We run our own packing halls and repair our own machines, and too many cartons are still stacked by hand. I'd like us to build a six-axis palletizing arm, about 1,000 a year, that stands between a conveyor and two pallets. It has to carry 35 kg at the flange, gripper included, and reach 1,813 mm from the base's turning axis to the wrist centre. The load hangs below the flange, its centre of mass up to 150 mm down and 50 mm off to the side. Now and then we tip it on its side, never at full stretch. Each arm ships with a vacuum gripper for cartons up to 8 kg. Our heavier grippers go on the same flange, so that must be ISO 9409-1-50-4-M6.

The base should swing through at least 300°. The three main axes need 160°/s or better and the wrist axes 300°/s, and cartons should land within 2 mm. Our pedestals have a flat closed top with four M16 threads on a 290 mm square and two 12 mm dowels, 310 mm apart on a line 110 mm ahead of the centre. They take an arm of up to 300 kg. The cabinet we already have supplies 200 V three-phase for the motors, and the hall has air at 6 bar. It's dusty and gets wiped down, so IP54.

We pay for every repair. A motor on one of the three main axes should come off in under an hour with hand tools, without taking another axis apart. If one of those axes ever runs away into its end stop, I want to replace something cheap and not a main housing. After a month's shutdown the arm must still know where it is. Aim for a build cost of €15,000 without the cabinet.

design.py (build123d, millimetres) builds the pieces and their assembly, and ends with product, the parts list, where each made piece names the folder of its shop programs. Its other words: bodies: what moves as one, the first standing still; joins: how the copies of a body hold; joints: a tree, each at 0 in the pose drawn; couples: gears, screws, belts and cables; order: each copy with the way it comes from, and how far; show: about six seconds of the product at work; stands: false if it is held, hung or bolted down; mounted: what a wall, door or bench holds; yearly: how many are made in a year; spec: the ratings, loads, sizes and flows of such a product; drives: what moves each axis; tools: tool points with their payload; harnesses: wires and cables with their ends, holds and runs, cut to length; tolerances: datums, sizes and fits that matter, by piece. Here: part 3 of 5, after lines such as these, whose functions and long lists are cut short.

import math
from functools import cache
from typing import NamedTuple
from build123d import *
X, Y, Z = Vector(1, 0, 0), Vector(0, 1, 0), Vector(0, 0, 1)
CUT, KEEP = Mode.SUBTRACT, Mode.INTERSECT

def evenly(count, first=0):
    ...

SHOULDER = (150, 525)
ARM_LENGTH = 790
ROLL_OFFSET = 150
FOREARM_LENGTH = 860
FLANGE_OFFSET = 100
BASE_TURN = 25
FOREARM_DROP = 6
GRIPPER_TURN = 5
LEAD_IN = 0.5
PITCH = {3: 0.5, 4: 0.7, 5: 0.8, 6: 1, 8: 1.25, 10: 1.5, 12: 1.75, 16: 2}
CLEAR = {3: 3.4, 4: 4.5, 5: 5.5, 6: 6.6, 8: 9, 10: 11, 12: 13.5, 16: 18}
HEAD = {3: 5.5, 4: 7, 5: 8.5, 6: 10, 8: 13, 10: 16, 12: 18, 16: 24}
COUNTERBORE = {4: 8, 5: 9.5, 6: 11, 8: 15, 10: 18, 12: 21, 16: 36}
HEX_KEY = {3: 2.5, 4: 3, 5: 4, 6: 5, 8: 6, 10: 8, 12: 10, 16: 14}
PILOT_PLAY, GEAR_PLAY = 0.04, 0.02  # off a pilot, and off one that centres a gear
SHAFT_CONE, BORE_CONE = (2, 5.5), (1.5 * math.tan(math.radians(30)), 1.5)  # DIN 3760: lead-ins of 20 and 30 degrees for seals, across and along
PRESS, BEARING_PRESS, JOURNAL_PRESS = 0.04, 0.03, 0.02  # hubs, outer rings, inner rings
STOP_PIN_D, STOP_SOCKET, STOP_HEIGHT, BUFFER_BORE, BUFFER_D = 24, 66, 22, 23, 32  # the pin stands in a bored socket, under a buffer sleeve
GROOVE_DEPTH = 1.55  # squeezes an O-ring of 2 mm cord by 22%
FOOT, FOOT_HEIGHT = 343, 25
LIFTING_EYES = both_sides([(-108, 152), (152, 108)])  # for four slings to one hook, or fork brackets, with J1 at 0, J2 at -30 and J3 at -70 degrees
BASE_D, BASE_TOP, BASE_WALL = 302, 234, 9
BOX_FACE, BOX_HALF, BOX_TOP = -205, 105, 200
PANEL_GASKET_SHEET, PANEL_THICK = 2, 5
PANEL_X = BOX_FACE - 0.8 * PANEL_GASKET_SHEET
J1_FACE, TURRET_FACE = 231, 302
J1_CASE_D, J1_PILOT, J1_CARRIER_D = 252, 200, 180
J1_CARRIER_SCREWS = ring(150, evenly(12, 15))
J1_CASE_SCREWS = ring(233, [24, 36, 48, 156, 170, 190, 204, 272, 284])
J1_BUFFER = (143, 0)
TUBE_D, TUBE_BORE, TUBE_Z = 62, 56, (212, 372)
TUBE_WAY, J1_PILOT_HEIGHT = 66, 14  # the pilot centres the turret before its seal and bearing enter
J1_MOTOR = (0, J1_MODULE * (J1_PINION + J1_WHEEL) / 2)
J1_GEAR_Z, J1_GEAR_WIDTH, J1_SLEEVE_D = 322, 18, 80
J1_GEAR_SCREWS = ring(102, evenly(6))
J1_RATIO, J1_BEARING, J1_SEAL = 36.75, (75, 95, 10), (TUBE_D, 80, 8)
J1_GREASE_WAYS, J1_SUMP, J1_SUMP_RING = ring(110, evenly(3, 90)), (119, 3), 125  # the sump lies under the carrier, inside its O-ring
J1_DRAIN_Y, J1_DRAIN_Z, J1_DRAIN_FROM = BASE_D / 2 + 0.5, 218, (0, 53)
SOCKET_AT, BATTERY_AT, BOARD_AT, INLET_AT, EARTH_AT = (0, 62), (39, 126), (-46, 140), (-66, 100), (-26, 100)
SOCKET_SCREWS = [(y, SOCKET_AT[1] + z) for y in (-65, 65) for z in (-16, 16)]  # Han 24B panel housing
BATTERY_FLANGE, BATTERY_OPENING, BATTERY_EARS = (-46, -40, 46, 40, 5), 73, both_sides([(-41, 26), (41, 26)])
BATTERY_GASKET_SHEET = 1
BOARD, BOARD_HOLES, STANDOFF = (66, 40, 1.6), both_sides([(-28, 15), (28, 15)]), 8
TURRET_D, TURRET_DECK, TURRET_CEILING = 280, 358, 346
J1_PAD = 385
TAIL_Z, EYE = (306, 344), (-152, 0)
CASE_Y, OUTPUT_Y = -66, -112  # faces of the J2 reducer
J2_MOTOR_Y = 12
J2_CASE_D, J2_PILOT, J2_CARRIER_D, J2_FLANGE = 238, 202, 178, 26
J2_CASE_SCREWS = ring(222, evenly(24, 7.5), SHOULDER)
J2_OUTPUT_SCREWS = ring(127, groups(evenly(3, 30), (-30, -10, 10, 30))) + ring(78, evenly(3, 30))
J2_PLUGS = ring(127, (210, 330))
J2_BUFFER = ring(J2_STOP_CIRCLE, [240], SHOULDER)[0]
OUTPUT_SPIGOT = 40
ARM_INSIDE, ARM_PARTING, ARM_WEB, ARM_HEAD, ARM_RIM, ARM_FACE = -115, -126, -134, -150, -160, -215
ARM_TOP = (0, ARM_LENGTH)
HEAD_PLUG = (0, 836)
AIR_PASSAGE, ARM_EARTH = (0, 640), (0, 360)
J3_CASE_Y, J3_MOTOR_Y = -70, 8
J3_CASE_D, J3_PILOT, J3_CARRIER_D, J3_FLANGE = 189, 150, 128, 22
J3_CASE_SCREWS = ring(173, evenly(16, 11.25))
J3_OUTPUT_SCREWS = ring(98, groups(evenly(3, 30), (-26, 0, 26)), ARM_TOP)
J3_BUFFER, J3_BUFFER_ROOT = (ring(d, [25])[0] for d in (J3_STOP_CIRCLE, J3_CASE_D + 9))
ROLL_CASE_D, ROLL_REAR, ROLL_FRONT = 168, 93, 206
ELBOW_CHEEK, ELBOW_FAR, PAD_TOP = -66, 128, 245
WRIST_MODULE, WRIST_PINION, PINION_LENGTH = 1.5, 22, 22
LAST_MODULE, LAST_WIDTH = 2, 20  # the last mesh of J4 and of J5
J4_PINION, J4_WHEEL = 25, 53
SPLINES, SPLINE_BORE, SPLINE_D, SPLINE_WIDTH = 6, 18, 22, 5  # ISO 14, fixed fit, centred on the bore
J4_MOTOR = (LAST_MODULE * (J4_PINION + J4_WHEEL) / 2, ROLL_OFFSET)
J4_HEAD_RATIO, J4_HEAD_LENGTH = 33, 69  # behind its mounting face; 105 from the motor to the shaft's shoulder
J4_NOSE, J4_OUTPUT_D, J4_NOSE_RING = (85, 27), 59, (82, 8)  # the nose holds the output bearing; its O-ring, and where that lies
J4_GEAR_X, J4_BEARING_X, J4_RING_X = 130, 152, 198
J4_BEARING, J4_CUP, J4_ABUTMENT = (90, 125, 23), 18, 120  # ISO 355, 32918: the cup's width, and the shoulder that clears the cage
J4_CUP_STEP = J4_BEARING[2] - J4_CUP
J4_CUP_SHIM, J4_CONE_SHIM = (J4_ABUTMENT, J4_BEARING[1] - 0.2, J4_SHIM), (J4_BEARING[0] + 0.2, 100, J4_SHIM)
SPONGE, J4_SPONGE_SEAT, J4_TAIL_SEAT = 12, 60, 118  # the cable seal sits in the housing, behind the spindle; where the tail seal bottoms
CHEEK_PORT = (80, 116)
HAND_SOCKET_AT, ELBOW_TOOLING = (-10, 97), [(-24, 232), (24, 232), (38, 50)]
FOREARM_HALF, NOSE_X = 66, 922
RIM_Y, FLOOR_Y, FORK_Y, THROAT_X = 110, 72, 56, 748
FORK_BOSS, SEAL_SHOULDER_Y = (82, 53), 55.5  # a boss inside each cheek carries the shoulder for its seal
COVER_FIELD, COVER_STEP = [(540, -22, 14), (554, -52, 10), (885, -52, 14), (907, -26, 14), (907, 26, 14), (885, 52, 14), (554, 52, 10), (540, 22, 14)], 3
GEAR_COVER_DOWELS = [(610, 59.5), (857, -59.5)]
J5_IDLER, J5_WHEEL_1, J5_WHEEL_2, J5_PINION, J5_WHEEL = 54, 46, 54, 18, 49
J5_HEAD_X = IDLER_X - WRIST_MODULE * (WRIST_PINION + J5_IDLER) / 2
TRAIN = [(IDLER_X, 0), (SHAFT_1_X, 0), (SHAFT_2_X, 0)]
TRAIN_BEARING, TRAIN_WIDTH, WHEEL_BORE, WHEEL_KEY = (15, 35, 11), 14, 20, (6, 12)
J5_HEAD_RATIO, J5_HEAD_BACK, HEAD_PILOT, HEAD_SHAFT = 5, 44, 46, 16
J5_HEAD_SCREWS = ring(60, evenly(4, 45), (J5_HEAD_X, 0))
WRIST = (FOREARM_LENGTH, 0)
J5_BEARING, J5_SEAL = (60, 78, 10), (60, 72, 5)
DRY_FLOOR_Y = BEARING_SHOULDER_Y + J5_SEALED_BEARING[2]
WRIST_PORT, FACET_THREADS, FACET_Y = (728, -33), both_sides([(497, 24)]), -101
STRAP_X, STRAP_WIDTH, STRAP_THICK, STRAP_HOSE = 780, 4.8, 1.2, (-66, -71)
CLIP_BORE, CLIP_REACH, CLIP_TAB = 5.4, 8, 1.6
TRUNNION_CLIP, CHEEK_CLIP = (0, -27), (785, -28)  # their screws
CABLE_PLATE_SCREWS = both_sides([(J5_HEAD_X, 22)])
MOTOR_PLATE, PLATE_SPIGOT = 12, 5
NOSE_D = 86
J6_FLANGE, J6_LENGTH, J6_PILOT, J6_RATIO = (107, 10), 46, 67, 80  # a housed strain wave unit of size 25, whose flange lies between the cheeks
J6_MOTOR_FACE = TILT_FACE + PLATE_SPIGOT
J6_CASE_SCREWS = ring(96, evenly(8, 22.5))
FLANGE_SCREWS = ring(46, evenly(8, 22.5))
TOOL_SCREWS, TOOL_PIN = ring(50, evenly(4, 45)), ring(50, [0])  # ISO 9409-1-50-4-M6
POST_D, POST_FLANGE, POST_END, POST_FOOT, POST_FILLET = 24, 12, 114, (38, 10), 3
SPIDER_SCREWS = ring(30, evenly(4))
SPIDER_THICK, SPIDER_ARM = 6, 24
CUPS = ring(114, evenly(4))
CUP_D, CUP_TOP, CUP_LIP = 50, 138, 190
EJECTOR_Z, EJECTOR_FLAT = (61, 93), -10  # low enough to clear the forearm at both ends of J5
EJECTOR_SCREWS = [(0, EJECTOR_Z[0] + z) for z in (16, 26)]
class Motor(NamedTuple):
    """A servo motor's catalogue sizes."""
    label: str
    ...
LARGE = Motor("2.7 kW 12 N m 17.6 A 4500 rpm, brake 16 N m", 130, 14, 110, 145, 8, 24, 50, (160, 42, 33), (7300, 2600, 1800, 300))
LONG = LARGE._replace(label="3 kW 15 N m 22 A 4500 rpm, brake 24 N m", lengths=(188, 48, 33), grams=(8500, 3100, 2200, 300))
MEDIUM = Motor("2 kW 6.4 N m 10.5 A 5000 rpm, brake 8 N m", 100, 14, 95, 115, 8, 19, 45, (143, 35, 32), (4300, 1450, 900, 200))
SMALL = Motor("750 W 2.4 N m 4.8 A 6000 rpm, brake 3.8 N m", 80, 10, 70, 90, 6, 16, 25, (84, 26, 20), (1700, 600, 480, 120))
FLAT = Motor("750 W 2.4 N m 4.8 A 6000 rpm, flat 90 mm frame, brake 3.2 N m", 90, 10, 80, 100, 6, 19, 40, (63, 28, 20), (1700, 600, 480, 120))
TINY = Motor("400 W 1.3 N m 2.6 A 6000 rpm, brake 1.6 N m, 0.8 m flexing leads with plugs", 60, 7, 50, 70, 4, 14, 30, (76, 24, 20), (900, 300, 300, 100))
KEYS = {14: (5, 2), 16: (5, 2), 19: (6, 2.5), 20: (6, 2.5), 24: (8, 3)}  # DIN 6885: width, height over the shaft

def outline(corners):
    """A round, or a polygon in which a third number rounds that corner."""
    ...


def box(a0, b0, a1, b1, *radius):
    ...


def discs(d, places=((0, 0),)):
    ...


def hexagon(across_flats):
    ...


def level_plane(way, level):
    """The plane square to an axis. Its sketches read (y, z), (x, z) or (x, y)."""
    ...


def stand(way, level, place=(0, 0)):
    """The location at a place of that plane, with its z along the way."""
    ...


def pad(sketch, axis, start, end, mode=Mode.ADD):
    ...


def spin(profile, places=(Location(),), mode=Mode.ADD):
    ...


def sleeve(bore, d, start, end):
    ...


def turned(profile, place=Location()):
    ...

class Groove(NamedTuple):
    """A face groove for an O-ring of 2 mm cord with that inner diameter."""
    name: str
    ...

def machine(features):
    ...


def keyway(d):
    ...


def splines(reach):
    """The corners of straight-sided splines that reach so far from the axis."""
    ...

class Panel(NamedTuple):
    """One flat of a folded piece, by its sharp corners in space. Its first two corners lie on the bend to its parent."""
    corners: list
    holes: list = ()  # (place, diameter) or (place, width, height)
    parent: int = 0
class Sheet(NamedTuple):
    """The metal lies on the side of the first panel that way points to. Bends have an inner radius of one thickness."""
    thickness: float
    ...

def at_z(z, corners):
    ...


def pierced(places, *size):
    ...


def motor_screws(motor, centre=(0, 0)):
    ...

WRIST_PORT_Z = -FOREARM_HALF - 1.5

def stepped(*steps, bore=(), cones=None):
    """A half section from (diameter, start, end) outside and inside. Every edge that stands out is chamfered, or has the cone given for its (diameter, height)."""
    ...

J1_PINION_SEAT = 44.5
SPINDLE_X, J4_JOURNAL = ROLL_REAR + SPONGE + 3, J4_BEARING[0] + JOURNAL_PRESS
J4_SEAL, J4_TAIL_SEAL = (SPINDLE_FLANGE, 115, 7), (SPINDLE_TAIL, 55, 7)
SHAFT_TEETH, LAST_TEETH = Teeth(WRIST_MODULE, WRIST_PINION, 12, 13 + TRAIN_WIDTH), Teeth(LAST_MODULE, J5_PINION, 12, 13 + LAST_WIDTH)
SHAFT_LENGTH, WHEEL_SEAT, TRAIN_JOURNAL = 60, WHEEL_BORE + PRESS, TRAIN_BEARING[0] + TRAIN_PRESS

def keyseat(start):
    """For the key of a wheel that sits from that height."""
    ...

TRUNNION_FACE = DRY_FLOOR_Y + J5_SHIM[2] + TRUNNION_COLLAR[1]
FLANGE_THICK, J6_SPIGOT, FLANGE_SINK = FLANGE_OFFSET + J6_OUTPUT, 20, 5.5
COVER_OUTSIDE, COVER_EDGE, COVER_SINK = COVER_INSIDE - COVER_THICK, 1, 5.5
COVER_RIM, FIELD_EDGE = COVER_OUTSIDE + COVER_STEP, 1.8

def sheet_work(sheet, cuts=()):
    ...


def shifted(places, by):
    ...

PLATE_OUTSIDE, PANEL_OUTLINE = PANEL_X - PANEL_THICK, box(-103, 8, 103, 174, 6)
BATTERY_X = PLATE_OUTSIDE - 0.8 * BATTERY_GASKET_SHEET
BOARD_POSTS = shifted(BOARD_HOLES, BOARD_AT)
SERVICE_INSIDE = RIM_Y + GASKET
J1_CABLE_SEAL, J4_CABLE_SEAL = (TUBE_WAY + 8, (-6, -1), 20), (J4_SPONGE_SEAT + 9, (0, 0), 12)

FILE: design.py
def cable_seal(d, place, hole_d):
    with BuildPart() as seal:
        pad(discs(d), Z, 0, SPONGE)
        pad(discs(hole_d, [place]), Z, 0, SPONGE, CUT)
    return seal.part


def make_j1_cable_seal():
    return cable_seal(*J1_CABLE_SEAL)


def make_j4_cable_seal():
    return cable_seal(*J4_CABLE_SEAL)


def spider():
    half, reach = SPIDER_ARM / 2, CUPS[0][0] + SPIDER_ARM / 2
    arm = [(reach, -half, 11), (reach, half, 11), (half, half, 6)]
    corners = [(*tuple(Vector(x, y).rotate(Axis.Z, angle))[:2], r) for angle in evenly(4) for x, y, r in arm]
    return Sheet(SPIDER_THICK, Z, [Panel(at_z(POST_END, corners), pierced(at_z(POST_END, CUPS), 10.5) + pierced(at_z(POST_END, SPIDER_SCREWS), 6))])


def make_gripper_spider():
    return sheet_work(spider())


def make_battery_board():
    with BuildPart() as board:
        with BuildSketch():
            Rectangle(*BOARD[:2])
            add(discs(3.2, BOARD_HOLES), mode=CUT)
        extrude(amount=BOARD[2])
    return board.part


# ================================================================ Bought units
def bore(d, start, end, places=((0, 0),)):
    pad(discs(d, places), Z, start, end, CUT)


def shaft_key(d, start, end):
    width, height = KEYS[d]
    pad(outline(box(0, -width / 2, d / 2 + height, width / 2)), Z, start, end)


def ring_groove(inner, face, way=1):
    machine([Groove("O-ring groove", Z * way, face, [(0, 0)], inner)])


END_THREAD = {24: 8, 19: 6, 18: 6, 16: 5, 14: 5}


# ---------------------------------------------------------------- Servo motors: the flange is at z = 0, the shaft points up
def pilot_height(motor):
    return 5 if motor.frame >= MEDIUM.frame else 3


def motor_levels(motor):
    """Where the stator housing, the brake and the encoder end."""
    return [-sum(motor.lengths[:k + 1]) for k in range(3)]


def motor_corner(motor):
    return (motor.pcd - HEAD[motor.screw]) / 2 - 2


def motor_section(motor):
    with BuildSketch() as sketch:
        Rectangle(motor.frame, motor.frame)
        Rectangle(2 * motor_corner(motor), 2 * motor_corner(motor), rotation=45, mode=KEEP)
        fillet(sketch.vertices(), 4)
    return sketch.sketch


def lead_outlet(reach, middle, length):
    """A moulded block on the motor's side, out of whose flank its leads come."""
    pad(outline(box(-OUTLET_HALF, middle - length / 2, OUTLET_HALF, middle + length / 2, 2)), X, -reach, -15)


@cache
def make_motor_stator(motor):
    rear, half = motor_levels(motor)[0], motor.frame / 2
    with BuildPart() as stator:
        pad(outline(box(-half, -half, half, half, 10)), Z, -motor.flange, 0)
        pad(motor_section(motor), Z, rear, 0)
        spin(stepped((motor.pilot - GEAR_PLAY, -1, pilot_height(motor))))
        bore(motor.shaft + 6.1, rear, 10)
        bore(0.55 * motor.frame, rear + 10, -motor.flange - 6)
        bore(CLEAR[motor.screw], -motor.flange, 0, motor_screws(motor))
        if motor.frame in (LARGE.frame, TINY.frame):
            ring_groove(motor.pilot + 2, 0)
    return stator.part


@cache
def make_motor_rotor(motor):
    (rear, brake, _), shoulder = motor_levels(motor), pilot_height(motor) + 1
    with BuildPart() as rotor:
        spin(stepped((motor.shaft + 6, brake - 8, rear + 10.1), (0.55 * motor.frame - 1.2, rear + 10.1, -motor.flange - 6.1),
                     (motor.shaft + 6, -motor.flange - 6.1, shoulder), (motor.shaft, shoulder, motor.shaft_length)))
        shaft_key(motor.shaft, shoulder + 3, motor.shaft_length - 2)
        bore(END_THREAD[motor.shaft], motor.shaft_length - 20, motor.shaft_length)
    return rotor.part


@cache
def make_motor_brake(motor):
    front, rear, _ = motor_levels(motor)
    with BuildPart() as brake:
        pad(motor_section(motor), Z, rear, front)
        if motor is TINY:
            lead_outlet(*J6_OUTLETS["power"])
        else:
            pad(discs(40 if motor is LONG else motor.frame / 5, [(0, (front + rear) / 2)]), X, 20, motor.frame / 2 + SOCKET_HEIGHT)
        bore(motor.shaft + 7, rear, front)
    return brake.part


@cache
def make_motor_encoder(motor):
    _, front, rear = motor_levels(motor)
    with BuildPart() as encoder:
        spin([(0, rear), (0.36 * motor.frame, rear, 5), (0.38 * motor.frame, front), (0, front)])
        if motor is TINY:
            lead_outlet(*J6_OUTLETS["encoder"])
        else:
            pad(discs(13 if motor.frame < MEDIUM.frame else 18, [(0, (front + rear) / 2)]), X, 20, motor.frame / 2 + SOCKET_HEIGHT)
        bore(motor.shaft + 7, front - 10, front)
    return encoder.part


SOCKET_HEIGHT, OUTLET_HALF = 4, 10
J6_OUTLETS = {"power": (43, -87, 20), "encoder": (36, -105, 10)}  # each stands 13 high


# ---------------------------------------------------------------- J1 hollow cycloidal reducer (heights as on the base)
J1_CASE_BOTTOM, J1_COLLAR, J1_HOLLOW = BASE_TOP + 3, (190, 255, 285), 71


def make_j1_reducer_case():
    with BuildPart() as case:
        spin(stepped((J1_CASE_D, J1_CASE_BOTTOM, TURRET_FACE), (J1_PILOT - PILOT_PLAY, TURRET_FACE, TURRET_FACE + J1_PILOT_HEIGHT)))
        bore(J1_CARRIER_D + 0.1, J1_FACE, 320)
        bore(J1_COLLAR[0] + 0.1, J1_COLLAR[1] - 0.05, J1_COLLAR[2] + 0.05)
        bore(10, TURRET_FACE - 20, TURRET_FACE, J1_CASE_SCREWS)
        ring_groove(J1_PILOT + 4, TURRET_FACE)
    return case.part

def make_j1_reducer_carrier():
    with BuildPart() as carrier:
        spin(stepped((J1_CARRIER_D - PILOT_PLAY, J1_FACE, J1_COLLAR[1]), J1_COLLAR, (J1_CARRIER_D, J1_COLLAR[2], 304)))
        bore(J1_HOLLOW, J1_FACE, 304)
        bore(90.1, 279.9, 304)
        bore(96.1, 279.9, 292.1)
        bore(12, J1_FACE, J1_FACE + 22, J1_CARRIER_SCREWS)
        bore(12, J1_FACE, 304, J1_GREASE_WAYS)  # open along the crankshafts, from the gear room to the sump
        ring_groove(J1_SUMP_RING, J1_FACE, -1)
    return carrier.part


def make_j1_reducer_sleeve():
    end = TURRET_CEILING + J1_BEARING[2]
    with BuildPart() as input_sleeve:
        spin(stepped((96, 280, 292), (90, 292, 310), (116, 310, J1_GEAR_Z), (J1_SLEEVE_D - GEAR_PLAY, J1_GEAR_Z, TURRET_CEILING),
                     (J1_BEARING[0] + JOURNAL_PRESS, TURRET_CEILING, end), bore=[(66, 280, end)]))
        bore(6, 310, J1_GEAR_Z, J1_GEAR_SCREWS)
    return input_sleeve.part


# ---------------------------------------------------------------- J2 and J3 cycloidal reducers: the case's face is at z = 0, the output points up
class Reducer(NamedTuple):
    case: float
    pilot: float
    carrier: float
    flange: float
    rear: float
    output: float
    case_holes: list
    output_holes: list
    grease_ways: list
    motor: Motor


J2_REDUCER = Reducer(J2_CASE_D, J2_PILOT, J2_CARRIER_D, J2_FLANGE, -32, CASE_Y - OUTPUT_Y, shifted(J2_CASE_SCREWS, (-SHOULDER[0], -SHOULDER[1])), J2_OUTPUT_SCREWS, J2_PLUGS, LONG)
J3_REDUCER = Reducer(J3_CASE_D, J3_PILOT, J3_CARRIER_D, J3_FLANGE, -28, J3_CASE_Y - OUTPUT_Y, J3_CASE_SCREWS, *(shifted(p, (0, -ARM_LENGTH)) for p in (J3_OUTPUT_SCREWS, [HEAD_PLUG])), MEDIUM)
INPUT_TIP, J3_SCREW_SEAT = -8, -4


def make_reducer_case(unit):
    with BuildPart() as case:
        spin(stepped((unit.pilot - PILOT_PLAY, unit.rear, 0), (unit.case, 0, unit.flange), (unit.pilot, unit.flange, unit.output - 4)))
        bore(unit.carrier + 0.1, unit.rear, unit.output)
        bore(unit.carrier + 10.1, -20.05, 30.05)
        bore(CLEAR[8] if unit is J2_REDUCER else 8, 0, unit.flange, unit.case_holes)
        ring_groove(unit.pilot + 2, 0, -1)
    return case.part


def make_reducer_output(unit):
    with BuildPart() as carrier:
        spin(stepped((unit.carrier, unit.rear, -20), (unit.carrier + 10, -20, 30), (unit.carrier, 30, unit.output), (OUTPUT_SPIGOT - PILOT_PLAY, unit.output, unit.output + 5)))
        bore(44, unit.rear, -20)
        bore(23.2, -20, 4)
        bore(14, unit.rear, unit.output, unit.grease_ways)  # open along the crankshafts, from the arm's inlets to the gear room
        ring_groove(unit.carrier - 10, unit.output)
        if unit is J2_REDUCER:
            bore(10, unit.output - 22, unit.output, unit.output_holes)
        else:
            bore(CLEAR[10], unit.rear, unit.output, unit.output_holes)
            bore(COUNTERBORE[10], unit.rear, J3_SCREW_SEAT, unit.output_holes)
    return carrier.part


def make_reducer_input(unit, motor_face):
    motor = unit.motor
    start, end = motor_face + pilot_height(motor) + 1, motor_face + motor.shaft_length + 0.5
    with BuildPart() as gear:
        spin(stepped((motor.shaft + 15, start, -22), (23, -22, INPUT_TIP)))
        bore(motor.shaft, start, end)
        pad(keyway(motor.shaft), Z, start, end, CUT)
        bore(CLEAR[END_THREAD[motor.shaft]], end, INPUT_TIP)
    return gear.part


# ---------------------------------------------------------------- Gear heads of J4 and J5: the mounting face is at z = 0, the shaft points up
J4_SHOULDER, J5_SHOULDER, J5_MOTOR_FACE = J4_GEAR_X - 1 - ROLL_REAR, FLOOR_Y + 0.5 - FORK_Y, -42


# The output shafts: J4's two planet stages, crossed roller bearing and flange; J5's wheel shaft and bearing
J4_OUTPUT = ((62, -21, 14), (70, 14, 24), (J4_OUTPUT_D, 24, J4_SHOULDER - 1.5), (26, J4_SHOULDER - 1.5, J4_SHOULDER))
J5_OUTPUT = ((10, -FORK_Y - 4, -20), (36, -20, -4), (26, -4, J5_SHOULDER))


def head_rooms(output, motor, motor_place):
    """Rooms for the output shaft, and for the motor's pilot and the input sleeve."""
    for d, start, end in output:
        bore(d + 0.1, start - 0.1, end + 0.1)
    r, depth = motor.pilot / 2, motor.shaft_length + 7
    spin([(0, 0), (r, 0), (r, 3.5), (14.05, 3.5), (14.05, 9.9), (16.05, 9.9), (16.05, 20.1), (14.05, 20.1), (14.05, depth), (0, depth)], [motor_place], CUT)


def make_j4_head_case():
    with BuildPart() as case:
        half, (nose, length), groove = FLAT.frame / 2, J4_NOSE, J4_NOSE_RING[1]
        pad(outline(box(-half, -half, half, half, 10)), Z, -J4_HEAD_LENGTH, 0)
        spin(stepped((nose - GEAR_PLAY, -1, length)))
        spin(sleeve(nose - 2 * GROOVE_DEPTH, nose, groove - 1.35, groove + 1.35), mode=CUT)
        head_rooms(J4_OUTPUT, FLAT, Pos(0, 0, -J4_HEAD_LENGTH))
        bore(12, -30, -20)
        bore(CLEAR[6], -J4_HEAD_LENGTH, 0, motor_screws(FLAT))
    return case.part


J5_MOTOR_PLACE = stand(X, J5_MOTOR_FACE, (0, -FORK_Y))


def make_j5_head_case():
    back = -FORK_Y - J5_HEAD_BACK
    with BuildPart() as case:
        pad(outline(box(-36, -38, 38, 38, 12)), Z, back, -6)
        pad(outline(box(-40, -FORK_Y - 40, 40, -FORK_Y + 40, 10)), X, J5_MOTOR_FACE, -28)
        spin(stepped((72, -8, 0), (HEAD_PILOT - GEAR_PLAY, 0, 12)))
        head_rooms(J5_OUTPUT, SMALL, J5_MOTOR_PLACE)
        ring_groove(HEAD_PILOT + 2, 0)
        bore(24, -FORK_Y - 8, -20)
        bore(5, -12, 0, shifted(J5_HEAD_SCREWS, (-J5_HEAD_X, 0)))
        bore(5, back, back + 12, shifted(CABLE_PLATE_SCREWS, (-J5_HEAD_X, 0)))
        pad(discs(6, motor_screws(SMALL, (0, -FORK_Y))), X, J5_MOTOR_FACE, J5_MOTOR_FACE + 12, CUT)
    return case.part


def shaft_end_thread(shoulder):
    end = shoulder + PINION_LENGTH - 0.5
    return end, end - 12


def make_head_output(steps, d):
    shoulder = steps[-1][2]
    end, floor = shaft_end_thread(shoulder)
    with BuildPart() as shaft:
        spin(stepped(*steps, (d, shoulder, end)))
        if d == SPLINE_BORE:
            pad(outline(splines(SPLINE_D / 2 - 0.3)), Z, shoulder, end - LEAD_IN)
        else:
            shaft_key(d, shoulder + 2, end - 1.5)
        bore(END_THREAD[d], floor, end)
    return shaft.part


def make_head_input(motor, tip):
    with BuildPart() as input_sleeve:
        spin(stepped((28, 4, 10), (32, 10, 20), (28, 20, motor.shaft_length + 5), (10, motor.shaft_length + 5, tip)))
        bore(motor.shaft, 4, motor.shaft_length + 1)
        pad(keyway(motor.shaft), Z, 4, motor.shaft_length + 1, CUT)
    return input_sleeve.part


# ---------------------------------------------------------------- J6 strain wave reducer: its back is at z = 0
J6_END_SEAT, J6_PLUG_SEAT = 21.5, J6_LENGTH + 2


def make_j6_reducer_case():
    with BuildPart() as case:
        spin(stepped((J6_PILOT - PILOT_PLAY, -2.5, 0), (J6_FLANGE[0], 0, J6_FLANGE[1]), (NOSE_D, J6_FLANGE[1], J6_LENGTH - 1)))
        bore(52, -3, 3)
        ring_groove(J6_PILOT + 1, 0, -1)
        bore(62.1, 2.9, J6_LENGTH)
        bore(66.1, 19.95, 32.05)
        bore(CLEAR[5], 0, J6_FLANGE[1], J6_CASE_SCREWS)
    return case.part


def make_j6_reducer_output():
    with BuildPart() as flexspline:
        spin(stepped((62, 3, 20), (66, 20, 32), (62, 32, J6_LENGTH), (J6_SPIGOT - PILOT_PLAY / 2, J6_LENGTH, J6_PLUG_SEAT + 1)))
        bore(15, J6_PLUG_SEAT, J6_PLUG_SEAT + 1)
        bore(58.1, 3, 17.1)
        bore(52, 17, 28)
        bore(10, 28, J6_PLUG_SEAT)  # grease port, and the way in for the wave generator's screw
        bore(5, J6_LENGTH - 12, J6_LENGTH, FLANGE_SCREWS)
    return flexspline.part


def make_j6_wave_generator():
    floor = TINY.shaft_length - MOTOR_PLATE + 0.5
    with BuildPart() as generator:
        spin(stepped((26, -6, 3), (58, 3, 17), (26, 17, J6_END_SEAT)))
        bore(TINY.shaft, -6, floor)
        pad(keyway(TINY.shaft), Z, -6, floor, CUT)
        bore(CLEAR[END_THREAD[TINY.shaft]], floor, J6_END_SEAT)
    return generator.part


# ---------------------------------------------------------------- Standard parts
@cache
def make_screw(size, length, standard="ISO4762"):
    r = size / 2
    head = [(HEAD[size] / 2, 0), (HEAD[size] / 2, 0.9 * size), (HEAD[size] / 2 - 0.1 * size, size)] if standard == "ISO4762" else [(0.95 * size, 0), (0.95 * size, 0.1 * size), (0.75 * size, 0.36 * size), (0.4 * size, 0.55 * size)]
    with BuildPart() as screw:
        spin([(0, -length), (r - LEAD_IN, -length), (r, LEAD_IN - length), (r, 0), *head, (0, head[-1][1])])
        pad(hexagon(HEX_KEY[size] * (1 if standard == "ISO4762" else 0.8)), Z, 0.4 * head[-1][1], size, CUT)
    return screw.part


def race(sizes):
    return sizes[0] + 0.32 * (sizes[1] - sizes[0])


def make_inner_ring(sizes):
    return turned(stepped((race(sizes), 0, sizes[2]), bore=[(sizes[0], 0, sizes[2])]))


def make_outer_ring(sizes):
    return turned(stepped((sizes[1], 0, sizes[2]), bore=[(race(sizes) + 0.1, 0, sizes[2])]))


def make_sealed_ring(sizes):
    """An outer ring with its two seals, which lie a little below its faces."""
    groove, width = sizes[1] - 6, sizes[2]
    return turned(stepped((sizes[1], 0, width), bore=[(groove, 0, 0.8), (race(sizes) + 0.1, 0.8, width - 0.8), (groove, width - 0.8, width)]))


def make_ball_ring(sizes, inner):
    """One ring of a deep groove bearing. The row of balls is drawn on the outer ring."""
    with BuildPart() as bearing_ring:
        add(make_inner_ring(sizes) if inner else make_outer_ring(sizes))
        with Locations((0, 0, sizes[2] / 2)):
            Torus((sizes[0] + sizes[1]) / 4, (sizes[1] - sizes[0]) / 8 + 0.05 * inner, mode=CUT if inner else Mode.ADD)
    return bearing_ring.part


def make_lip_seal(sizes):
    (inner, outer), width = (d / 2 for d in sizes[:2]), sizes[2]
    return turned([(inner + 1, 0), (outer, 0), (outer, width), (outer - 1.5, width), (outer - 1.5, 1.5), (inner + 2.2, 1.5), (inner + 1.8, width - 0.5), (inner, width - 0.5), (inner, width - 2)])


def make_o_ring(inner):
    with BuildPart() as seal:
        Torus(inner / 2 + 1, 1)
    return seal.part


def make_washer(inner, outer, thickness):
    return turned(sleeve(inner, outer, 0, thickness))


def make_dowel(d, length):
    return turned(stepped((d, 0, length)))


def make_diamond_pin(d, length, seated):
    """The seat is n6. What stands out of it is e6, and relieved along x, toward the other locating fit."""
    with BuildPart() as pin:
        add([turned(stepped((d + 0.015, 0, seated))), make_dowel(d - 0.025, length)])
        with BuildSketch(Plane.XY.offset(seated)):
            Circle(d)
            Polygon((-d / 3, 0), (0, -0.62 * d), (d / 3, 0), (0, 0.62 * d), mode=CUT)
        extrude(amount=length, mode=CUT)
    return pin.part


def make_wheel_key():
    with BuildPart() as key:
        add(keyseat(0).removes())
    return key.part


def make_plug():
    with BuildPart() as plug:
        spin(stepped((10, -8, 0), (14, 0, 3)))
        pad(hexagon(5), Z, -2, 3, CUT)
    return plug.part


def make_drain_plug():
    with BuildPart() as plug:
        spin(stepped((10, -8, 0)))
        pad(hexagon(5), Z, -4, 0, CUT)
    return plug.part


def make_stop_buffer(d):
    return turned([(BUFFER_BORE / 2, 0), (d / 2, 0), (d / 2, STOP_HEIGHT, 1), (BUFFER_BORE / 2, STOP_HEIGHT)])


EYE_BOLTS = {8: (13, 20, 27, 15, 3.5), 12: (20.5, 30, 28, 21, 6)}  # DIN 580: shank, collar; the ring's height, radius and half thickness


def make_eye_bolt(size):
    shank, collar, height, *hoop = EYE_BOLTS[size]
    with BuildPart() as eye:
        spin([(0, -shank), (size / 2, -shank), (size / 2, 0), (collar / 2, 0), (collar / 2, 4), (collar / 4, 12), (0, 12)])
        with Locations((0, 0, height)):
            Torus(*hoop, rotation=(90, 0, 0))
    return eye.part


CLIP_EYE = (0, -CLIP_REACH, CLIP_BORE / 2 + 1)


def make_cable_clip():
    with BuildPart() as clip:
        pad(outline(box(-4, -CLIP_REACH, 4, 4)), Z, 0, CLIP_TAB)
        pad(discs(CLIP_BORE + 1.8, [CLIP_EYE[1:]]), X, -4, 4)
        pad(discs(CLIP_BORE, [CLIP_EYE[1:]]), X, -4, 4, CUT)
        bore(CLEAR[3], 0, CLIP_TAB)
    return clip.part


def make_hose_strap():
    """A long cable tie round the near cheek of the fork, its cover and the air hose."""
    (hose_y, hose_z), high = STRAP_HOSE, FOREARM_HALF
    field = COVER_FIELD[-2][1] - FIELD_EDGE
    drawn_tight = [(COVER_OUTSIDE, -field), (COVER_RIM, -high), (hose_y - 2, hose_z - 3.2), (hose_y + 2, hose_z - 3.2),
                   (-FORK_Y, -high - 0.9), (-FORK_Y, high + 0.9), (COVER_RIM, high), (COVER_OUTSIDE, field)]
    with BuildPart() as strap:
        with BuildSketch(level_plane(X, STRAP_X)):
            add(outline(drawn_tight))
            offset(amount=STRAP_THICK)
            add(outline(drawn_tight), mode=CUT)
        extrude(amount=STRAP_WIDTH / 2, both=True)
    return strap.part


HAND_SOCKET_DEPTH = 14


def make_hand_socket():
    with BuildPart() as socket:
        spin(stepped((12, -HAND_SOCKET_DEPTH, -8), (16, -8, 0), (15, 0, 14)))
        pad(hexagon(19), Z, 0, 4)
        bore(11, 5, 14)
    return socket.part


def make_socket_nut():
    with BuildPart() as nut:
        pad(hexagon(19), Z, 0, 4)
        bore(16, 0, 4)
    return nut.part


def make_standoff():
    with BuildPart() as post:
        pad(hexagon(5.5), Z, 0, STANDOFF)
        pad(discs(3), Z, -5, 0)
        bore(3, 2, STANDOFF)
    return post.part


def make_panel_socket():
    with BuildPart() as housing:
        pad(outline(box(-70, -21.5, 70, 21.5, 4)), Z, 0, 5)
        pad(outline(box(-58, -20, 58, 20, 4)), Z, 5, 28)
        pad(outline(box(-55.5, -17, 55.5, 17, 2)), Z, -12, 0)
        pad(outline(box(-55, -17, 55, 17, 2)), Z, 16, 28, CUT)
        bore(2.5, 8, 16, [(5 * i, 6.5 * j) for i in range(-9, 10) for j in (-1.5, -0.5, 0.5, 1.5)])
        bore(CLEAR[4], 0, 5, shifted(SOCKET_SCREWS, (0, -SOCKET_AT[1])))
    return housing.part


def make_battery_box():
    with BuildPart() as case:
        pad(outline(box(-36, -36, 36, 36, 3)), Z, -64, 0)
        pad(outline(box(*BATTERY_FLANGE)), Z, 0, 5)
        pad(outline(box(-35, -38, 35, 38, 5)), Z, 5, 11)
        bore(CLEAR[4], 0, 5, BATTERY_EARS)
    return case.part


# ---------------------------------------------------------------- Air fittings: the thread points down, an elbow's mouth to +x
ELBOW_MOUTH, INSIDE_MOUTH, BULKHEAD_DEPTH = (18, 0, 10), (16, 0, 10), 19


def make_air_elbow(through=False):
    with BuildPart() as fitting:
        spin(stepped((10, -8, 0), (13, 0, 15.5)))
        pad(hexagon(13), Z, 0, 4)
        pad(discs(10, [ELBOW_MOUTH[1:]]), X, 0, ELBOW_MOUTH[0])
        if through:
            pad(discs(8.6), Z, -BULKHEAD_DEPTH, -8)
        bore(4, -BULKHEAD_DEPTH, 12.5)
        pad(discs(3.5, [ELBOW_MOUTH[1:]]), X, 0, ELBOW_MOUTH[0], CUT)
    return fitting.part


EJECTOR_X, EJECTOR_HALF = (-40, EJECTOR_FLAT), 15
EJECTOR_PORTS = [((x, 21 * way.Y, EJECTOR_Z[0] + z), way) for x, z, way in ((-19, 5, -Y), (-19, 6, Y), (-33, 20, Y), (-33, 14, -Y))]
EJECTOR_INLET = (-12, -21, EJECTOR_Z[0] + 26)


def make_ejector():
    with BuildPart() as ejector:
        pad(outline(box(EJECTOR_X[0], -EJECTOR_HALF, EJECTOR_X[1], EJECTOR_HALF, 4)), Z, *EJECTOR_Z)
        mouths = [Plane(mouth, z_dir=way).location for mouth, way in EJECTOR_PORTS]
        spin(stepped((9, -8, 0)), mouths)
        pad(discs(10, [(-20, EJECTOR_INLET[2])]), Y, -27, -10)
        pad(discs(9, [EJECTOR_INLET[1:]]), X, -20, EJECTOR_INLET[0])
        spin(box(0, -6, 1.25, 0), [*mouths, Plane(EJECTOR_INLET, z_dir=X).location], CUT)
        pad(discs(CLEAR[4], EJECTOR_SCREWS), X, *EJECTOR_X, CUT)
    return ejector.part


STEM_TOP, STEM_SEAT = POST_END - 14, POST_END + SPIDER_THICK


def make_cup_stem():
    with BuildPart() as stem:
        spin(stepped((8.6, STEM_TOP, POST_END - 7), (10, POST_END - 7, STEM_SEAT), (14, STEM_SEAT, CUP_TOP - 3), (22, CUP_TOP - 3, CUP_TOP), (12, CUP_TOP, CUP_TOP + 4), (20, CUP_TOP + 4, CUP_TOP + 6)))
        pad(hexagon(17), Z, STEM_SEAT, STEM_SEAT + 8)
        bore(3, STEM_TOP, CUP_LIP)
    return stem.part


def make_stem_nut():
    with BuildPart() as nut:
        pad(hexagon(16), Z, 0, 5)
        bore(10, 0, 5)
    return nut.part


def make_suction_cup():
    r, fold, wall = CUP_D / 2, 11, 2
    bellows = [(x, CUP_TOP + 14 + fold * k + z) for k in range(3) for x, z in ((r, -1.5), (r, 1.5), (r - 5, fold / 2))]
    with BuildPart() as cup:
        spin([(6, CUP_TOP), (17, CUP_TOP, 5), *bellows, (r, CUP_LIP - 5), (r, CUP_LIP), (r - 1, CUP_LIP), (r - wall, CUP_LIP - 4.5),
              *((x - wall, z) for x, z in bellows[::-1]), (16, CUP_TOP + 4), (6, CUP_TOP + 4)])
    return cup.part


# ================================================================ Where everything stands
BASE = Rot(0, 0, BASE_TURN)
TURRET = Location()
ARM = Pos(SHOULDER[0], 0, SHOULDER[1])
ELBOW = ARM * Pos(0, 0, ARM_LENGTH) * Rot(0, FOREARM_DROP, 0)
FOREARM = ELBOW * Pos(0, 0, ROLL_OFFSET)
TILT = FOREARM * Pos(FOREARM_LENGTH, 0, 0) * Rot(0, -FOREARM_DROP, 0)
TOOL = TILT * Rot(0, 0, GRIPPER_TURN) * stand(-Z, -FLANGE_OFFSET)


def up(height):
    return Pos(0, 0, height)


def meshed(turn, teeth, mate, ahead=False):
    """How far a gear's mate stands turned, so that their teeth mesh. The mate stands toward -x, or ahead."""
    return (180 * (1 - (mate if ahead else teeth) % 2) - turn * teeth) / mate


J1_GEAR = up(J1_GEAR_Z)
J1_DRIVE = stand(-Z, J1_PAD, J1_MOTOR) * Rot(0, 0, 90)
J2_UNIT, J2_DRIVE = stand(-Y, CASE_Y, SHOULDER), stand(-Y, J2_MOTOR_Y, SHOULDER) * Rot(0, 0, -90)
J3_UNIT, J3_DRIVE = ELBOW * stand(-Y, J3_CASE_Y), ELBOW * stand(-Y, J3_MOTOR_Y)
J3_CARRIER = ARM * stand(-Y, J3_CASE_Y, ARM_TOP)
J4_HEAD = ELBOW * stand(X, ROLL_REAR, J4_MOTOR)
J4_DRIVE, J4_SHAFT = J4_HEAD * up(-J4_HEAD_LENGTH) * Rot(0, 0, 180), J4_HEAD * Rot(0, 0, meshed(0, J4_WHEEL, J4_PINION, ahead=True))
J5_HEAD = FOREARM * stand(-Y, -FORK_Y, (J5_HEAD_X, 0))
J5_DRIVE = J5_HEAD * J5_MOTOR_PLACE * Rot(0, 0, -90)
J6_DRIVE = TILT * stand(-Z, J6_MOTOR_FACE)
J6_UNIT = J6_DRIVE * up(MOTOR_PLATE)
WALL_BEARING_Y = -FLOOR_Y + TRAIN_BEARING[2]
SHAFT_2_TURN = meshed(FOREARM_DROP, J5_WHEEL, J5_PINION)
SHAFT_1_TURN = meshed(SHAFT_2_TURN, J5_WHEEL_2, WRIST_PINION)
IDLER_TURN = meshed(SHAFT_1_TURN, J5_WHEEL_1, J5_IDLER)
SHAFT_2 = FOREARM * stand(-Y, WALL_BEARING_Y, TRAIN[2]) * Rot(0, 0, SHAFT_2_TURN)
SHAFT_1 = FOREARM * stand(Y, WALL_BEARING_Y - SHAFT_LENGTH, TRAIN[1]) * Rot(0, 0, -SHAFT_1_TURN)
IDLER = FOREARM * stand(Y, WALL_BEARING_Y - SHAFT_LENGTH, TRAIN[0]) * Rot(0, 0, -IDLER_TURN)
J5_SHAFT = J5_HEAD * Rot(0, 0, meshed(IDLER_TURN, J5_IDLER, WRIST_PINION))
TRAIN_SHAFTS = {"J5 idler": IDLER, "J5 shaft 1": SHAFT_1, "J5 shaft 2": SHAFT_2}
J5_GEAR = TILT * stand(Y, -FLOOR_Y - 1 - LAST_WIDTH)
J4_BEARINGS = [FOREARM * stand(way, J4_BEARING_X + J4_BEARING[2]) for way in (-X, X)]
ARM_INLET = ARM * stand(-Y, ARM_FACE + 2, AIR_PASSAGE) * Rot(0, 0, -90)
ARM_OUTLET = ARM * stand(Y, OUTPUT_Y, AIR_PASSAGE) * Rot(0, 0, -150)
ELBOW_PORT = ELBOW * stand(-Y, ELBOW_CHEEK + 1, CHEEK_PORT) * Rot(0, 0, 175)
FOREARM_PORT = FOREARM * stand(-Z, WRIST_PORT_Z, WRIST_PORT) * Rot(0, 0, 50)
HAND_SOCKET = ELBOW * stand(Y, ELBOW_FAR + 1.5, HAND_SOCKET_AT)
FAR_TRUNNION = TILT * stand(-Y, TRUNNION_FACE)
CLIPS = [("tilt", TILT * stand(Y, TRUNNION_FACE, TRUNNION_CLIP) * Rot(0, 0, 180)), ("forearm", FOREARM * stand(Y, DRY_FLOOR_Y, CHEEK_CLIP) * Rot(0, 0, 180))]
STOPS = [("base", BASE * stand(Z, BASE_TOP, J1_BUFFER)), ("turret", stand(-Y, CASE_Y - STOP_HEIGHT, J2_BUFFER)), ("elbow", ELBOW * stand(-Y, J3_CASE_Y, J3_BUFFER))]
BASE_INLET = BASE * stand(-X, PLATE_OUTSIDE, INLET_AT) * Rot(0, 0, -90)
RING_SEAT = GROOVE_DEPTH / 2

YELLOW, GREY, BLACK, STEEL, ZINC = "#e9c52c paint", "#55565c paint", "blackened steel", "steel", "zinc steel"
GEAR_STEEL, SHEET_STEEL, STRONG_SHEET, ALUMINIUM = "case-hardening steel 16MnCr5", "steel DC01", "structural steel S355", "aluminium 6061-T6"


def made(folder, material, finish):
    return {"folder": folder, "material": material, "finish": finish}


def bought(label, grams=0, finish="", material="", threads=()):
    return {key: value for key, value in dict(bought=label, grams=grams, finish=finish, material=material, threads=list(threads)).items() if value}


def threads(size, start, end, places=((0, 0),), male=False, pitch=0, axis=Z):
    return [{"male": male, "d": size, "pitch": pitch or PITCH[size], "from": stand(axis, start, p).position, "to": stand(axis, end, p).position} for p in places]


def on(body, *places):
    return [(body, place) for place in places]


def motor_parts(axis, motor, body, place):
    label = f"{axis} AC servo motor 200 V {motor.label}, absolute encoder"
    end = threads(END_THREAD[motor.shaft], motor.shaft_length, motor.shaft_length - 20)
    return {f"{axis} motor stator": (bought(label, motor.grams[0], "black paint"), on(body, place)),
            f"{axis} motor rotor": (bought(label, motor.grams[1], STEEL, threads=end), on(f"{axis} rotor", place)),
            f"{axis} motor brake": (bought(label, motor.grams[2], "black paint"), on(body, place)),
            f"{axis} motor encoder": (bought(label, motor.grams[3], "#c0281e plastic"), on(body, place))}


def bearing_parts(name, label, grams, housing, shafts):
    return {f"{name} inner ring": (bought(label, round(0.35 * grams), STEEL), shafts),
            f"{name} outer ring": (bought(label, round(0.65 * grams), STEEL), on(housing, *(place for _, place in shafts)))}


def lip_seal(sizes):
    return bought("radial shaft seal {} x {} x {}".format(*sizes), finish="black rubber", material="rubber FKM")


def diamond_pin(size, grams):
    return bought(f"diamond dowel pin {size}, hardened and ground", grams, STEEL, "bearing steel 100Cr6")


def graded_shim(sizes, grams):
    return bought("ground shim ring {} x {}, 0.6 to 1.8 thick in steps of 0.02, selected to fit".format(*sizes), grams, STEEL, "spring steel")


def o_ring(inner):
    return bought(f"ORING {inner}x2", material="rubber NBR")


J1_LABEL = "J1 hollow cycloidal reducer size 100, 36.75:1, 980 N m, with angular main bearings and seals"
J2_LABEL = "J2 cycloidal reducer size 160, 141:1, 1600 N m, with angular main bearings and seals"
J3_LABEL = "J3 cycloidal reducer size 80, 141:1, 784 N m, with angular main bearings and seals"
J4_LABEL = "J4 two-stage planetary gearbox, flange type size 20, 90 mm square, 33:1, 72 N m, 156 peak, 3 arcmin, crossed roller output bearing C 10.6 kN, splined shaft"
J5_LABEL = "J5 right-angle hypoid gearbox 80 mm, 5:1, 25 N m, 4 arcmin"
J6_LABEL = "J6 strain wave reducer size 25, 80:1, housed, flange 107 and nose 86, with crossed roller bearing and seal"
CUP_LABEL = "bellows suction cup 50 mm, 3.5 folds, moulded on an M10 stem with a 4 mm push-in port"
PORT_THREAD = threads(10, 0, -8, male=True, pitch=1)

# Each piece: what it is, and the body and place of each copy.
PARTS = {
    "Base": (made("base", "ductile iron", GREY), on("base", BASE)),  # it takes the blow of the J1 stop
    "Cable tube": (made("cable_tube", "structural steel S355", BLACK), on("base", up(TUBE_Z[0]))),
    "Connector plate": (made("connector_plate", STRONG_SHEET, ZINC), on("base", BASE)),
    "Panel gasket": (made("panel_gasket", "rubber NBR", "black rubber"), on("base", BASE * stand(X, (PANEL_X + BOX_FACE - PANEL_GASKET_SHEET) / 2))),
    "Base cable bracket": (made("base_cable_bracket", SHEET_STEEL, ZINC), on("base", BASE)),
    "Battery board": (made("battery_board", "FR4", "green plastic"), on("base", BASE * stand(X, PANEL_X + STANDOFF, BOARD_AT))),
    "Board standoff": (bought("hexagon standoff M3 x 8, male and female", 2, "brass", "brass C360", threads(3, 0, -5, male=True) + threads(3, STANDOFF, 2)),
                       on("base", *(BASE * stand(X, PANEL_X, p) for p in BOARD_POSTS))),
    "Panel socket": (bought("heavy-duty modular panel connector size 24B, with flange gasket, 76 crimp contacts: power modules 400 V, 40 A for J1 and J2 and 16 A for the rest, signal modules apart", 420, "grey paint", "aluminium A380"), on("base", BASE * stand(-X, PLATE_OUTSIDE, SOCKET_AT))),
    "Battery box": (bought("panel battery box with lid and four alkaline D cells, 6 V", 690, "black plastic", "ABS"), on("base", BASE * stand(-X, BATTERY_X, BATTERY_AT))),
    "Battery gasket": (made("battery_gasket", "rubber NBR", "black rubber"), on("base", BASE * stand(X, (PLATE_OUTSIDE + BATTERY_X - BATTERY_GASKET_SHEET) / 2, BATTERY_AT))),
    "Lifting eye": (bought("lifting eye bolt DIN 580 M12, 340 kg", 180, ZINC, "steel C45", threads(12, 0, -EYE_BOLTS[12][0], male=True)),
                    on("base", *(BASE * stand(Z, FOOT_HEIGHT, (x, y)) * Rot(0, 0, math.degrees(math.atan2(y, x))) for x, y in LIFTING_EYES))),
    "Earth lock washer": (bought("serrated lock washer DIN 6798 A 5.3", 0.3, ZINC, "spring steel"), on("base", BASE * stand(X, PANEL_X, EARTH_AT)) + on("lower arm", ARM * stand(-Y, ARM_FACE, ARM_EARTH))),
    "J1 reducer carrier": (bought(J1_LABEL, 10200, STEEL, threads=threads(12, J1_FACE, J1_FACE + 22, J1_CARRIER_SCREWS)), on("base", BASE)),
    "J1 reducer case": (bought(J1_LABEL, 8200, "black paint", threads=threads(10, TURRET_FACE, TURRET_FACE - 20, J1_CASE_SCREWS)), on("turret", TURRET)),
    "J1 reducer input": (bought(J1_LABEL, 1600, STEEL, threads=threads(6, J1_GEAR_Z, 310, J1_GEAR_SCREWS)), on("J1 wheel", TURRET)),
    "J1 centre gear": (made("j1_centre_gear", GEAR_STEEL, STEEL), on("J1 wheel", J1_GEAR)),
    "J1 pinion": (made("j1_pinion", GEAR_STEEL, STEEL), on("J1 rotor", J1_DRIVE * up(6))),
    "J1 pinion washer": (bought("washer ISO 7094 M8, 9 x 28 x 3", 13, ZINC, "steel C45"), on("J1 rotor", J1_DRIVE * up(6 + J1_PINION_SEAT))),
    **bearing_parts("J1 sleeve bearing", "ball bearing 61815 C3, 75 x 95 x 10", 150, "turret", on("J1 wheel", up(TURRET_CEILING))),
    "J1 lip seal": (lip_seal(J1_SEAL), on("turret", stand(-Z, TURRET_CEILING + J1_BEARING[2] + 2 + BORE_CONE[1] + J1_SEAL[2]))),
    "J1 cable seal": (made("j1_cable_seal", "foam", "black rubber"), on("turret", up(TUBE_Z[1] + 3))),
    **motor_parts("J1", LARGE, "turret", J1_DRIVE),
    "Turret": (made("turret", "ductile iron", YELLOW), on("turret", TURRET)),
    "Stop dog": (made("stop_dog", "structural steel S355", YELLOW), on("turret", TURRET)),
    "Eye bolt": (bought("lifting eye bolt M8", 60, ZINC, "steel C45", threads(8, 0, -13, male=True)), on("turret", stand(Z, TAIL_Z[1], EYE))),  # steadies the hoisted robot
    "Motor guard": (made("motor_guard", STRONG_SHEET, YELLOW), on("turret", TURRET)),
    "J1 cable bar": (made("j1_cable_bar", SHEET_STEEL, ZINC), on("turret", TURRET)),
    "J2 cable bracket": (made("j2_cable_bracket", STRONG_SHEET, ZINC), on("turret", TURRET)),
    "Turret cable plate": (made("turret_cable_plate", STRONG_SHEET, YELLOW), on("turret", TURRET)),
    "J2 reducer case": (bought(J2_LABEL, 7600, "black paint"), on("turret", J2_UNIT)),

    "J2 reducer output": (bought(J2_LABEL, 13400, STEEL, threads=threads(10, J2_REDUCER.output, J2_REDUCER.output - 22, J2_OUTPUT_SCREWS)), on("lower arm", J2_UNIT)),
    "J2 reducer input gear": (bought(J2_LABEL, 330, STEEL), on("J2 rotor", J2_UNIT * Rot(0, 0, -90))),
    **motor_parts("J2", LONG, "turret", J2_DRIVE),
    "Lower arm": (made("lower_arm", "ductile iron", YELLOW), on("lower arm", ARM)),
    "Arm cable cover": (made("arm_cable_cover", STRONG_SHEET, YELLOW), on("lower arm", ARM)),
    "J3 reducer case": (bought(J3_LABEL, 3500, YELLOW, threads=threads(8, 0, J3_FLANGE, J3_CASE_SCREWS)), on("elbow", J3_UNIT)),
    "J3 reducer output": (bought(J3_LABEL, 5400, STEEL), on("lower arm", J3_CARRIER)),
    "J3 reducer input gear": (bought(J3_LABEL, 290, STEEL), on("J3 rotor", J3_UNIT)),
    **motor_parts("J3", MEDIUM, "elbow", J3_DRIVE),
    "Elbow housing": (made("elbow_housing", "aluminium A356", YELLOW), on("elbow", ELBOW)),
    "Elbow hood": (made("elbow_hood", SHEET_STEEL, YELLOW), on("elbow", ELBOW)),
    "Elbow tray": (made("elbow_tray", STRONG_SHEET, YELLOW), on("elbow", ELBOW)),
    "Hand socket": (bought("M12 panel feed-through, 8 pins, 24 V 2 A, IP67, thread M16x1.5", 30, "chrome", "brass C360", threads(16, 0, -8, male=True, pitch=1.5)), on("elbow", HAND_SOCKET)),
    "Hand socket nut": (bought("thin lock nut M16x1.5", 4, "chrome", "brass C360", threads(16, 0, 4, pitch=1.5)), on("elbow", ELBOW * stand(-Y, ELBOW_FAR, HAND_SOCKET_AT))),
    "J4 cable bracket": (made("j4_cable_bracket", SHEET_STEEL, ZINC), on("elbow", ELBOW)),
    **motor_parts("J4", FLAT, "elbow", J4_DRIVE),
    "J4 gearbox case": (bought(J4_LABEL, 1700, "aluminium"), on("elbow", J4_HEAD)),
    "J4 gearbox output": (bought(J4_LABEL, 1050, STEEL, threads=threads(END_THREAD[SPLINE_BORE], *shaft_end_thread(J4_SHOULDER))), on("J4 pinion", J4_SHAFT)),
    "J4 gearbox input": (bought(J4_LABEL, 150, STEEL), on("J4 rotor", J4_DRIVE)),
    "J4 pinion": (made("j4_pinion", GEAR_STEEL, STEEL), on("J4 pinion", J4_SHAFT * up(J4_SHOULDER))),
    "J4 pinion washer": (bought("washer ISO 7094 M6, 6.6 x 22 x 2", 5, ZINC, "steel C45"), on("J4 pinion", J4_SHAFT * up(J4_SHOULDER + PINION_LENGTH))),
    "Wrist pinion": (made("wrist_pinion", GEAR_STEEL, STEEL), on("J5 pinion", J5_SHAFT * up(J5_SHOULDER))),
    "Wrist pinion washer": (bought("washer ISO 7094 M5, 5.5 x 18 x 2", 4, ZINC, "steel C45"), on("J5 pinion", J5_SHAFT * up(J5_SHOULDER + PINION_LENGTH))),
    "J4 wheel": (made("j4_wheel", GEAR_STEEL, STEEL), on("forearm", FOREARM * stand(X, J4_GEAR_X))),
    "J4 spindle": (made("j4_spindle", "alloy steel 42CrMo4", STEEL), on("forearm", FOREARM * stand(X, SPINDLE_X))),
    **bearing_parts("J4 bearing", "tapered roller bearing 32918, 90 x 125 x 23, cup 18 wide, matched back to back with preload", 830, "elbow", on("forearm", *J4_BEARINGS)),
    "J4 cup shim": (graded_shim(J4_CUP_SHIM, 7), on("elbow", FOREARM * stand(X, J4_RING_X - J4_CUP_STEP))),
    "J4 cone shim": (graded_shim(J4_CONE_SHIM, 11), on("forearm", FOREARM * stand(-X, J4_BEARING_X))),
    "J4 retainer": (made("j4_retainer", "steel C45", BLACK), on("elbow", FOREARM * stand(X, J4_RING_X))),
    "J4 lip seal": (lip_seal(J4_SEAL), on("elbow", FOREARM * stand(-X, ROLL_FRONT))),
    "J4 tail seal": (lip_seal(J4_TAIL_SEAL), on("elbow", FOREARM * stand(X, J4_TAIL_SEAT - J4_TAIL_SEAL[2]))),
    "J4 cable seal": (made("j4_cable_seal", "foam", "black rubber"), on("elbow", FOREARM * stand(X, ROLL_REAR))),
    "Forearm": (made("forearm", "aluminium A356", YELLOW), on("forearm", FOREARM)),
    "Gear cover": (made("gear_cover", ALUMINIUM, YELLOW), on("forearm", FOREARM)),
    "Gear cover gasket": (made("gear_cover_gasket", "rubber NBR", "black rubber"), on("forearm", FOREARM * stand(-Y, -RIM_Y + 0.05))),
    "Gear cover dowel": (bought("ISO2338 6x16"), on("forearm", *(FOREARM * stand(-Y, -RIM_Y + 9, p) for p in GEAR_COVER_DOWELS))),
    "Service cover": (made("service_cover", "aluminium 5052-H32", YELLOW), on("forearm", FOREARM)),
    "Service cover gasket": (made("service_cover_gasket", "rubber NBR", "black rubber"), on("forearm", FOREARM * stand(-Y, SERVICE_INSIDE + 0.05))),
    "Forearm cable plate": (made("forearm_cable_plate", SHEET_STEEL, ZINC), on("forearm", FOREARM)),
    "Cable clip": (bought("rubber-lined P-clip for 5.5 mm, M3", 2, ZINC, "stainless steel 304"), CLIPS),
    "Hose strap": (bought("cable tie band 4.8 x 450", 3, "white plastic", "PA6") | {"flexible": True}, on("forearm", FOREARM)),
    **motor_parts("J5", SMALL, "forearm", J5_DRIVE),
    "J5 gearbox case": (bought(J5_LABEL, 1500, "aluminium", threads=[
        *threads(5, 0, -12, shifted(J5_HEAD_SCREWS, (-J5_HEAD_X, 0))),
        *threads(5, -FORK_Y - J5_HEAD_BACK, 12 - FORK_Y - J5_HEAD_BACK, shifted(CABLE_PLATE_SCREWS, (-J5_HEAD_X, 0))),
        *threads(6, J5_MOTOR_FACE, J5_MOTOR_FACE + 12, motor_screws(SMALL, (0, -FORK_Y)), axis=X)]), on("forearm", J5_HEAD)),
    "J5 gearbox output": (bought(J5_LABEL, 230, STEEL, threads=threads(END_THREAD[HEAD_SHAFT], *shaft_end_thread(J5_SHOULDER))), on("J5 pinion", J5_SHAFT)),
    "J5 gearbox input": (bought(J5_LABEL, 110, STEEL), on("J5 rotor", J5_DRIVE)),
    "J5 idler shaft": (made("j5_idler_shaft", "alloy steel 42CrMo4", STEEL), on("J5 idler", IDLER)),
    "J5 pinion shaft": (made("j5_pinion_shaft", GEAR_STEEL, STEEL), on("J5 shaft 1", SHAFT_1)),
    "J5 output pinion shaft": (made("j5_output_pinion_shaft", GEAR_STEEL, STEEL), on("J5 shaft 2", SHAFT_2)),
    "Wheel key": (bought("parallel key DIN 6885 A 6 x 6 x 12", 3, STEEL, "steel C45"), on("J5 shaft 1", SHAFT_1 * up(SHAFT_TEETH.end)) + on("J5 shaft 2", SHAFT_2 * up(LAST_TEETH.end))),
    "J5 small wheel": (made("j5_small_wheel", GEAR_STEEL, STEEL), on("J5 shaft 1", SHAFT_1 * up(SHAFT_TEETH.end))),
    "J5 large wheel": (made("j5_large_wheel", GEAR_STEEL, STEEL), on("J5 idler", IDLER * up(SHAFT_TEETH.end)) + on("J5 shaft 2", SHAFT_2 * up(LAST_TEETH.end))),
    **bearing_parts("Train bearing", "cylindrical roller bearing NJ 202, 15 x 35 x 11", 48, "forearm", [(body, place * up(z)) for body, place in TRAIN_SHAFTS.items() for z in (0, SHAFT_LENGTH - TRAIN_BEARING[2])]),
    "J5 output gear": (made("j5_output_gear", GEAR_STEEL, STEEL), on("tilt", J5_GEAR)),
    "Trunnion": (made("trunnion", "alloy steel 42CrMo4", STEEL), on("tilt", FAR_TRUNNION)),
    **bearing_parts("J5 bearing", "angular contact ball bearing 71812, 60 x 78 x 10", 100, "forearm", on("tilt", FOREARM * stand(Y, -FLOOR_Y, WRIST))),
    **bearing_parts("J5 sealed bearing", "angular contact ball bearing 71912-2RS, 60 x 85 x 13, sealed on both sides and greased for life", 190, "forearm",
                    on("tilt", FOREARM * stand(-Y, DRY_FLOOR_Y, WRIST))),
    "J5 shim": (bought("laminated shim ring 60 x 65, a 1 mm pack in layers of 0.025, peeled to fit", 2, STEEL, "stainless steel 304"), on("tilt", TILT * stand(Y, DRY_FLOOR_Y))),
    "J5 lip seal": (lip_seal(J5_SEAL), on("forearm", *(FOREARM * stand(way, way.Y * SEAL_SHOULDER_Y, WRIST) for way in (-Y, Y)))),
    "Tilt housing": (made("tilt_housing", "ductile iron", YELLOW), on("tilt", TILT)),
    "J6 motor plate": (made("j6_motor_plate", "steel C45", BLACK), on("tilt", J6_DRIVE)),
    **motor_parts("J6", TINY, "tilt", J6_DRIVE),
    "J6 reducer case": (bought(J6_LABEL, 780, "black paint"), on("tilt", J6_UNIT)),
    "J6 flexspline": (bought(J6_LABEL, 480, STEEL, threads=threads(5, J6_LENGTH, J6_LENGTH - 12, FLANGE_SCREWS) + threads(10, J6_PLUG_SEAT, J6_PLUG_SEAT - 10, pitch=1)), on("tool", TOOL * up(-FLANGE_THICK - J6_LENGTH))),
    "J6 wave generator": (bought(J6_LABEL, 240, STEEL), on("J6 rotor", J6_UNIT)),
    "Tool flange": (made("tool_flange", "alloy steel 42CrMo4", BLACK), on("tool", TOOL * up(-FLANGE_THICK))),
    "Tool pin": (diamond_pin("6 x 12", 2), on("tool", TOOL * stand(Z, -6, TOOL_PIN[0]))),
    "Gripper post": (made("gripper_post", ALUMINIUM, "aluminium"), on("tool", TOOL)),
    "Gripper spider": (made("gripper_spider", ALUMINIUM, "aluminium"), on("tool", TOOL)),
    "Ejector": (bought("vacuum ejector 6 bar, -85 kPa, with four push-in outlets", 45, "#1c3f8f plastic", "PA6-GF30"), on("tool", TOOL)),
    "Cup stem": (bought(CUP_LABEL, 18, "chrome", ALUMINIUM, threads(10, STEM_SEAT, POST_END - 7, male=True)), on("tool", *(TOOL * Pos(*p) for p in CUPS))),
    "Stem nut": (bought("ISO4035 M10"), on("tool", *(TOOL * stand(-Z, POST_END, p) for p in CUPS))),
    "Suction cup": (bought(CUP_LABEL, 22, "#a5d831 rubber", "silicone"), on("tool", *(TOOL * Pos(*p) for p in CUPS))),
    "Air elbow": (bought("push-in elbow M10x1 for 6 mm hose", 14, "chrome", "brass CW617N", PORT_THREAD), on("lower arm", ARM_INLET, ARM_OUTLET)),
    "Air bulkhead": (bought("push-in bulkhead elbow M10x1 with thread sealant, for 6 mm hose", 18, "chrome", "brass CW617N", PORT_THREAD), on("base", BASE_INLET) + on("elbow", ELBOW_PORT) + on("forearm", FOREARM_PORT)),
    "Stop pin": (made("stop_pin", "alloy steel 42CrMo4", BLACK), STOPS),
    "Stop buffer": (bought("polyurethane buffer sleeve 23 x 32 x 22, 95 Shore A", 9, "black rubber", "TPU"), STOPS[:2] + on("turret", stand(-Y, CASE_Y, J2_BUFFER))),
    "J3 stop buffer": (bought("polyurethane buffer sleeve 23 x 28 x 22, 95 Shore A", 5, "black rubber", "TPU"), STOPS[2:]),
    "J1 drain plug": (bought("taper screw plug DIN 906 M10x1 with thread sealant", 4, BLACK, "steel C45", PORT_THREAD), on("base", BASE * stand(Y, J1_DRAIN_Y - 1, (0, J1_DRAIN_Z)))),
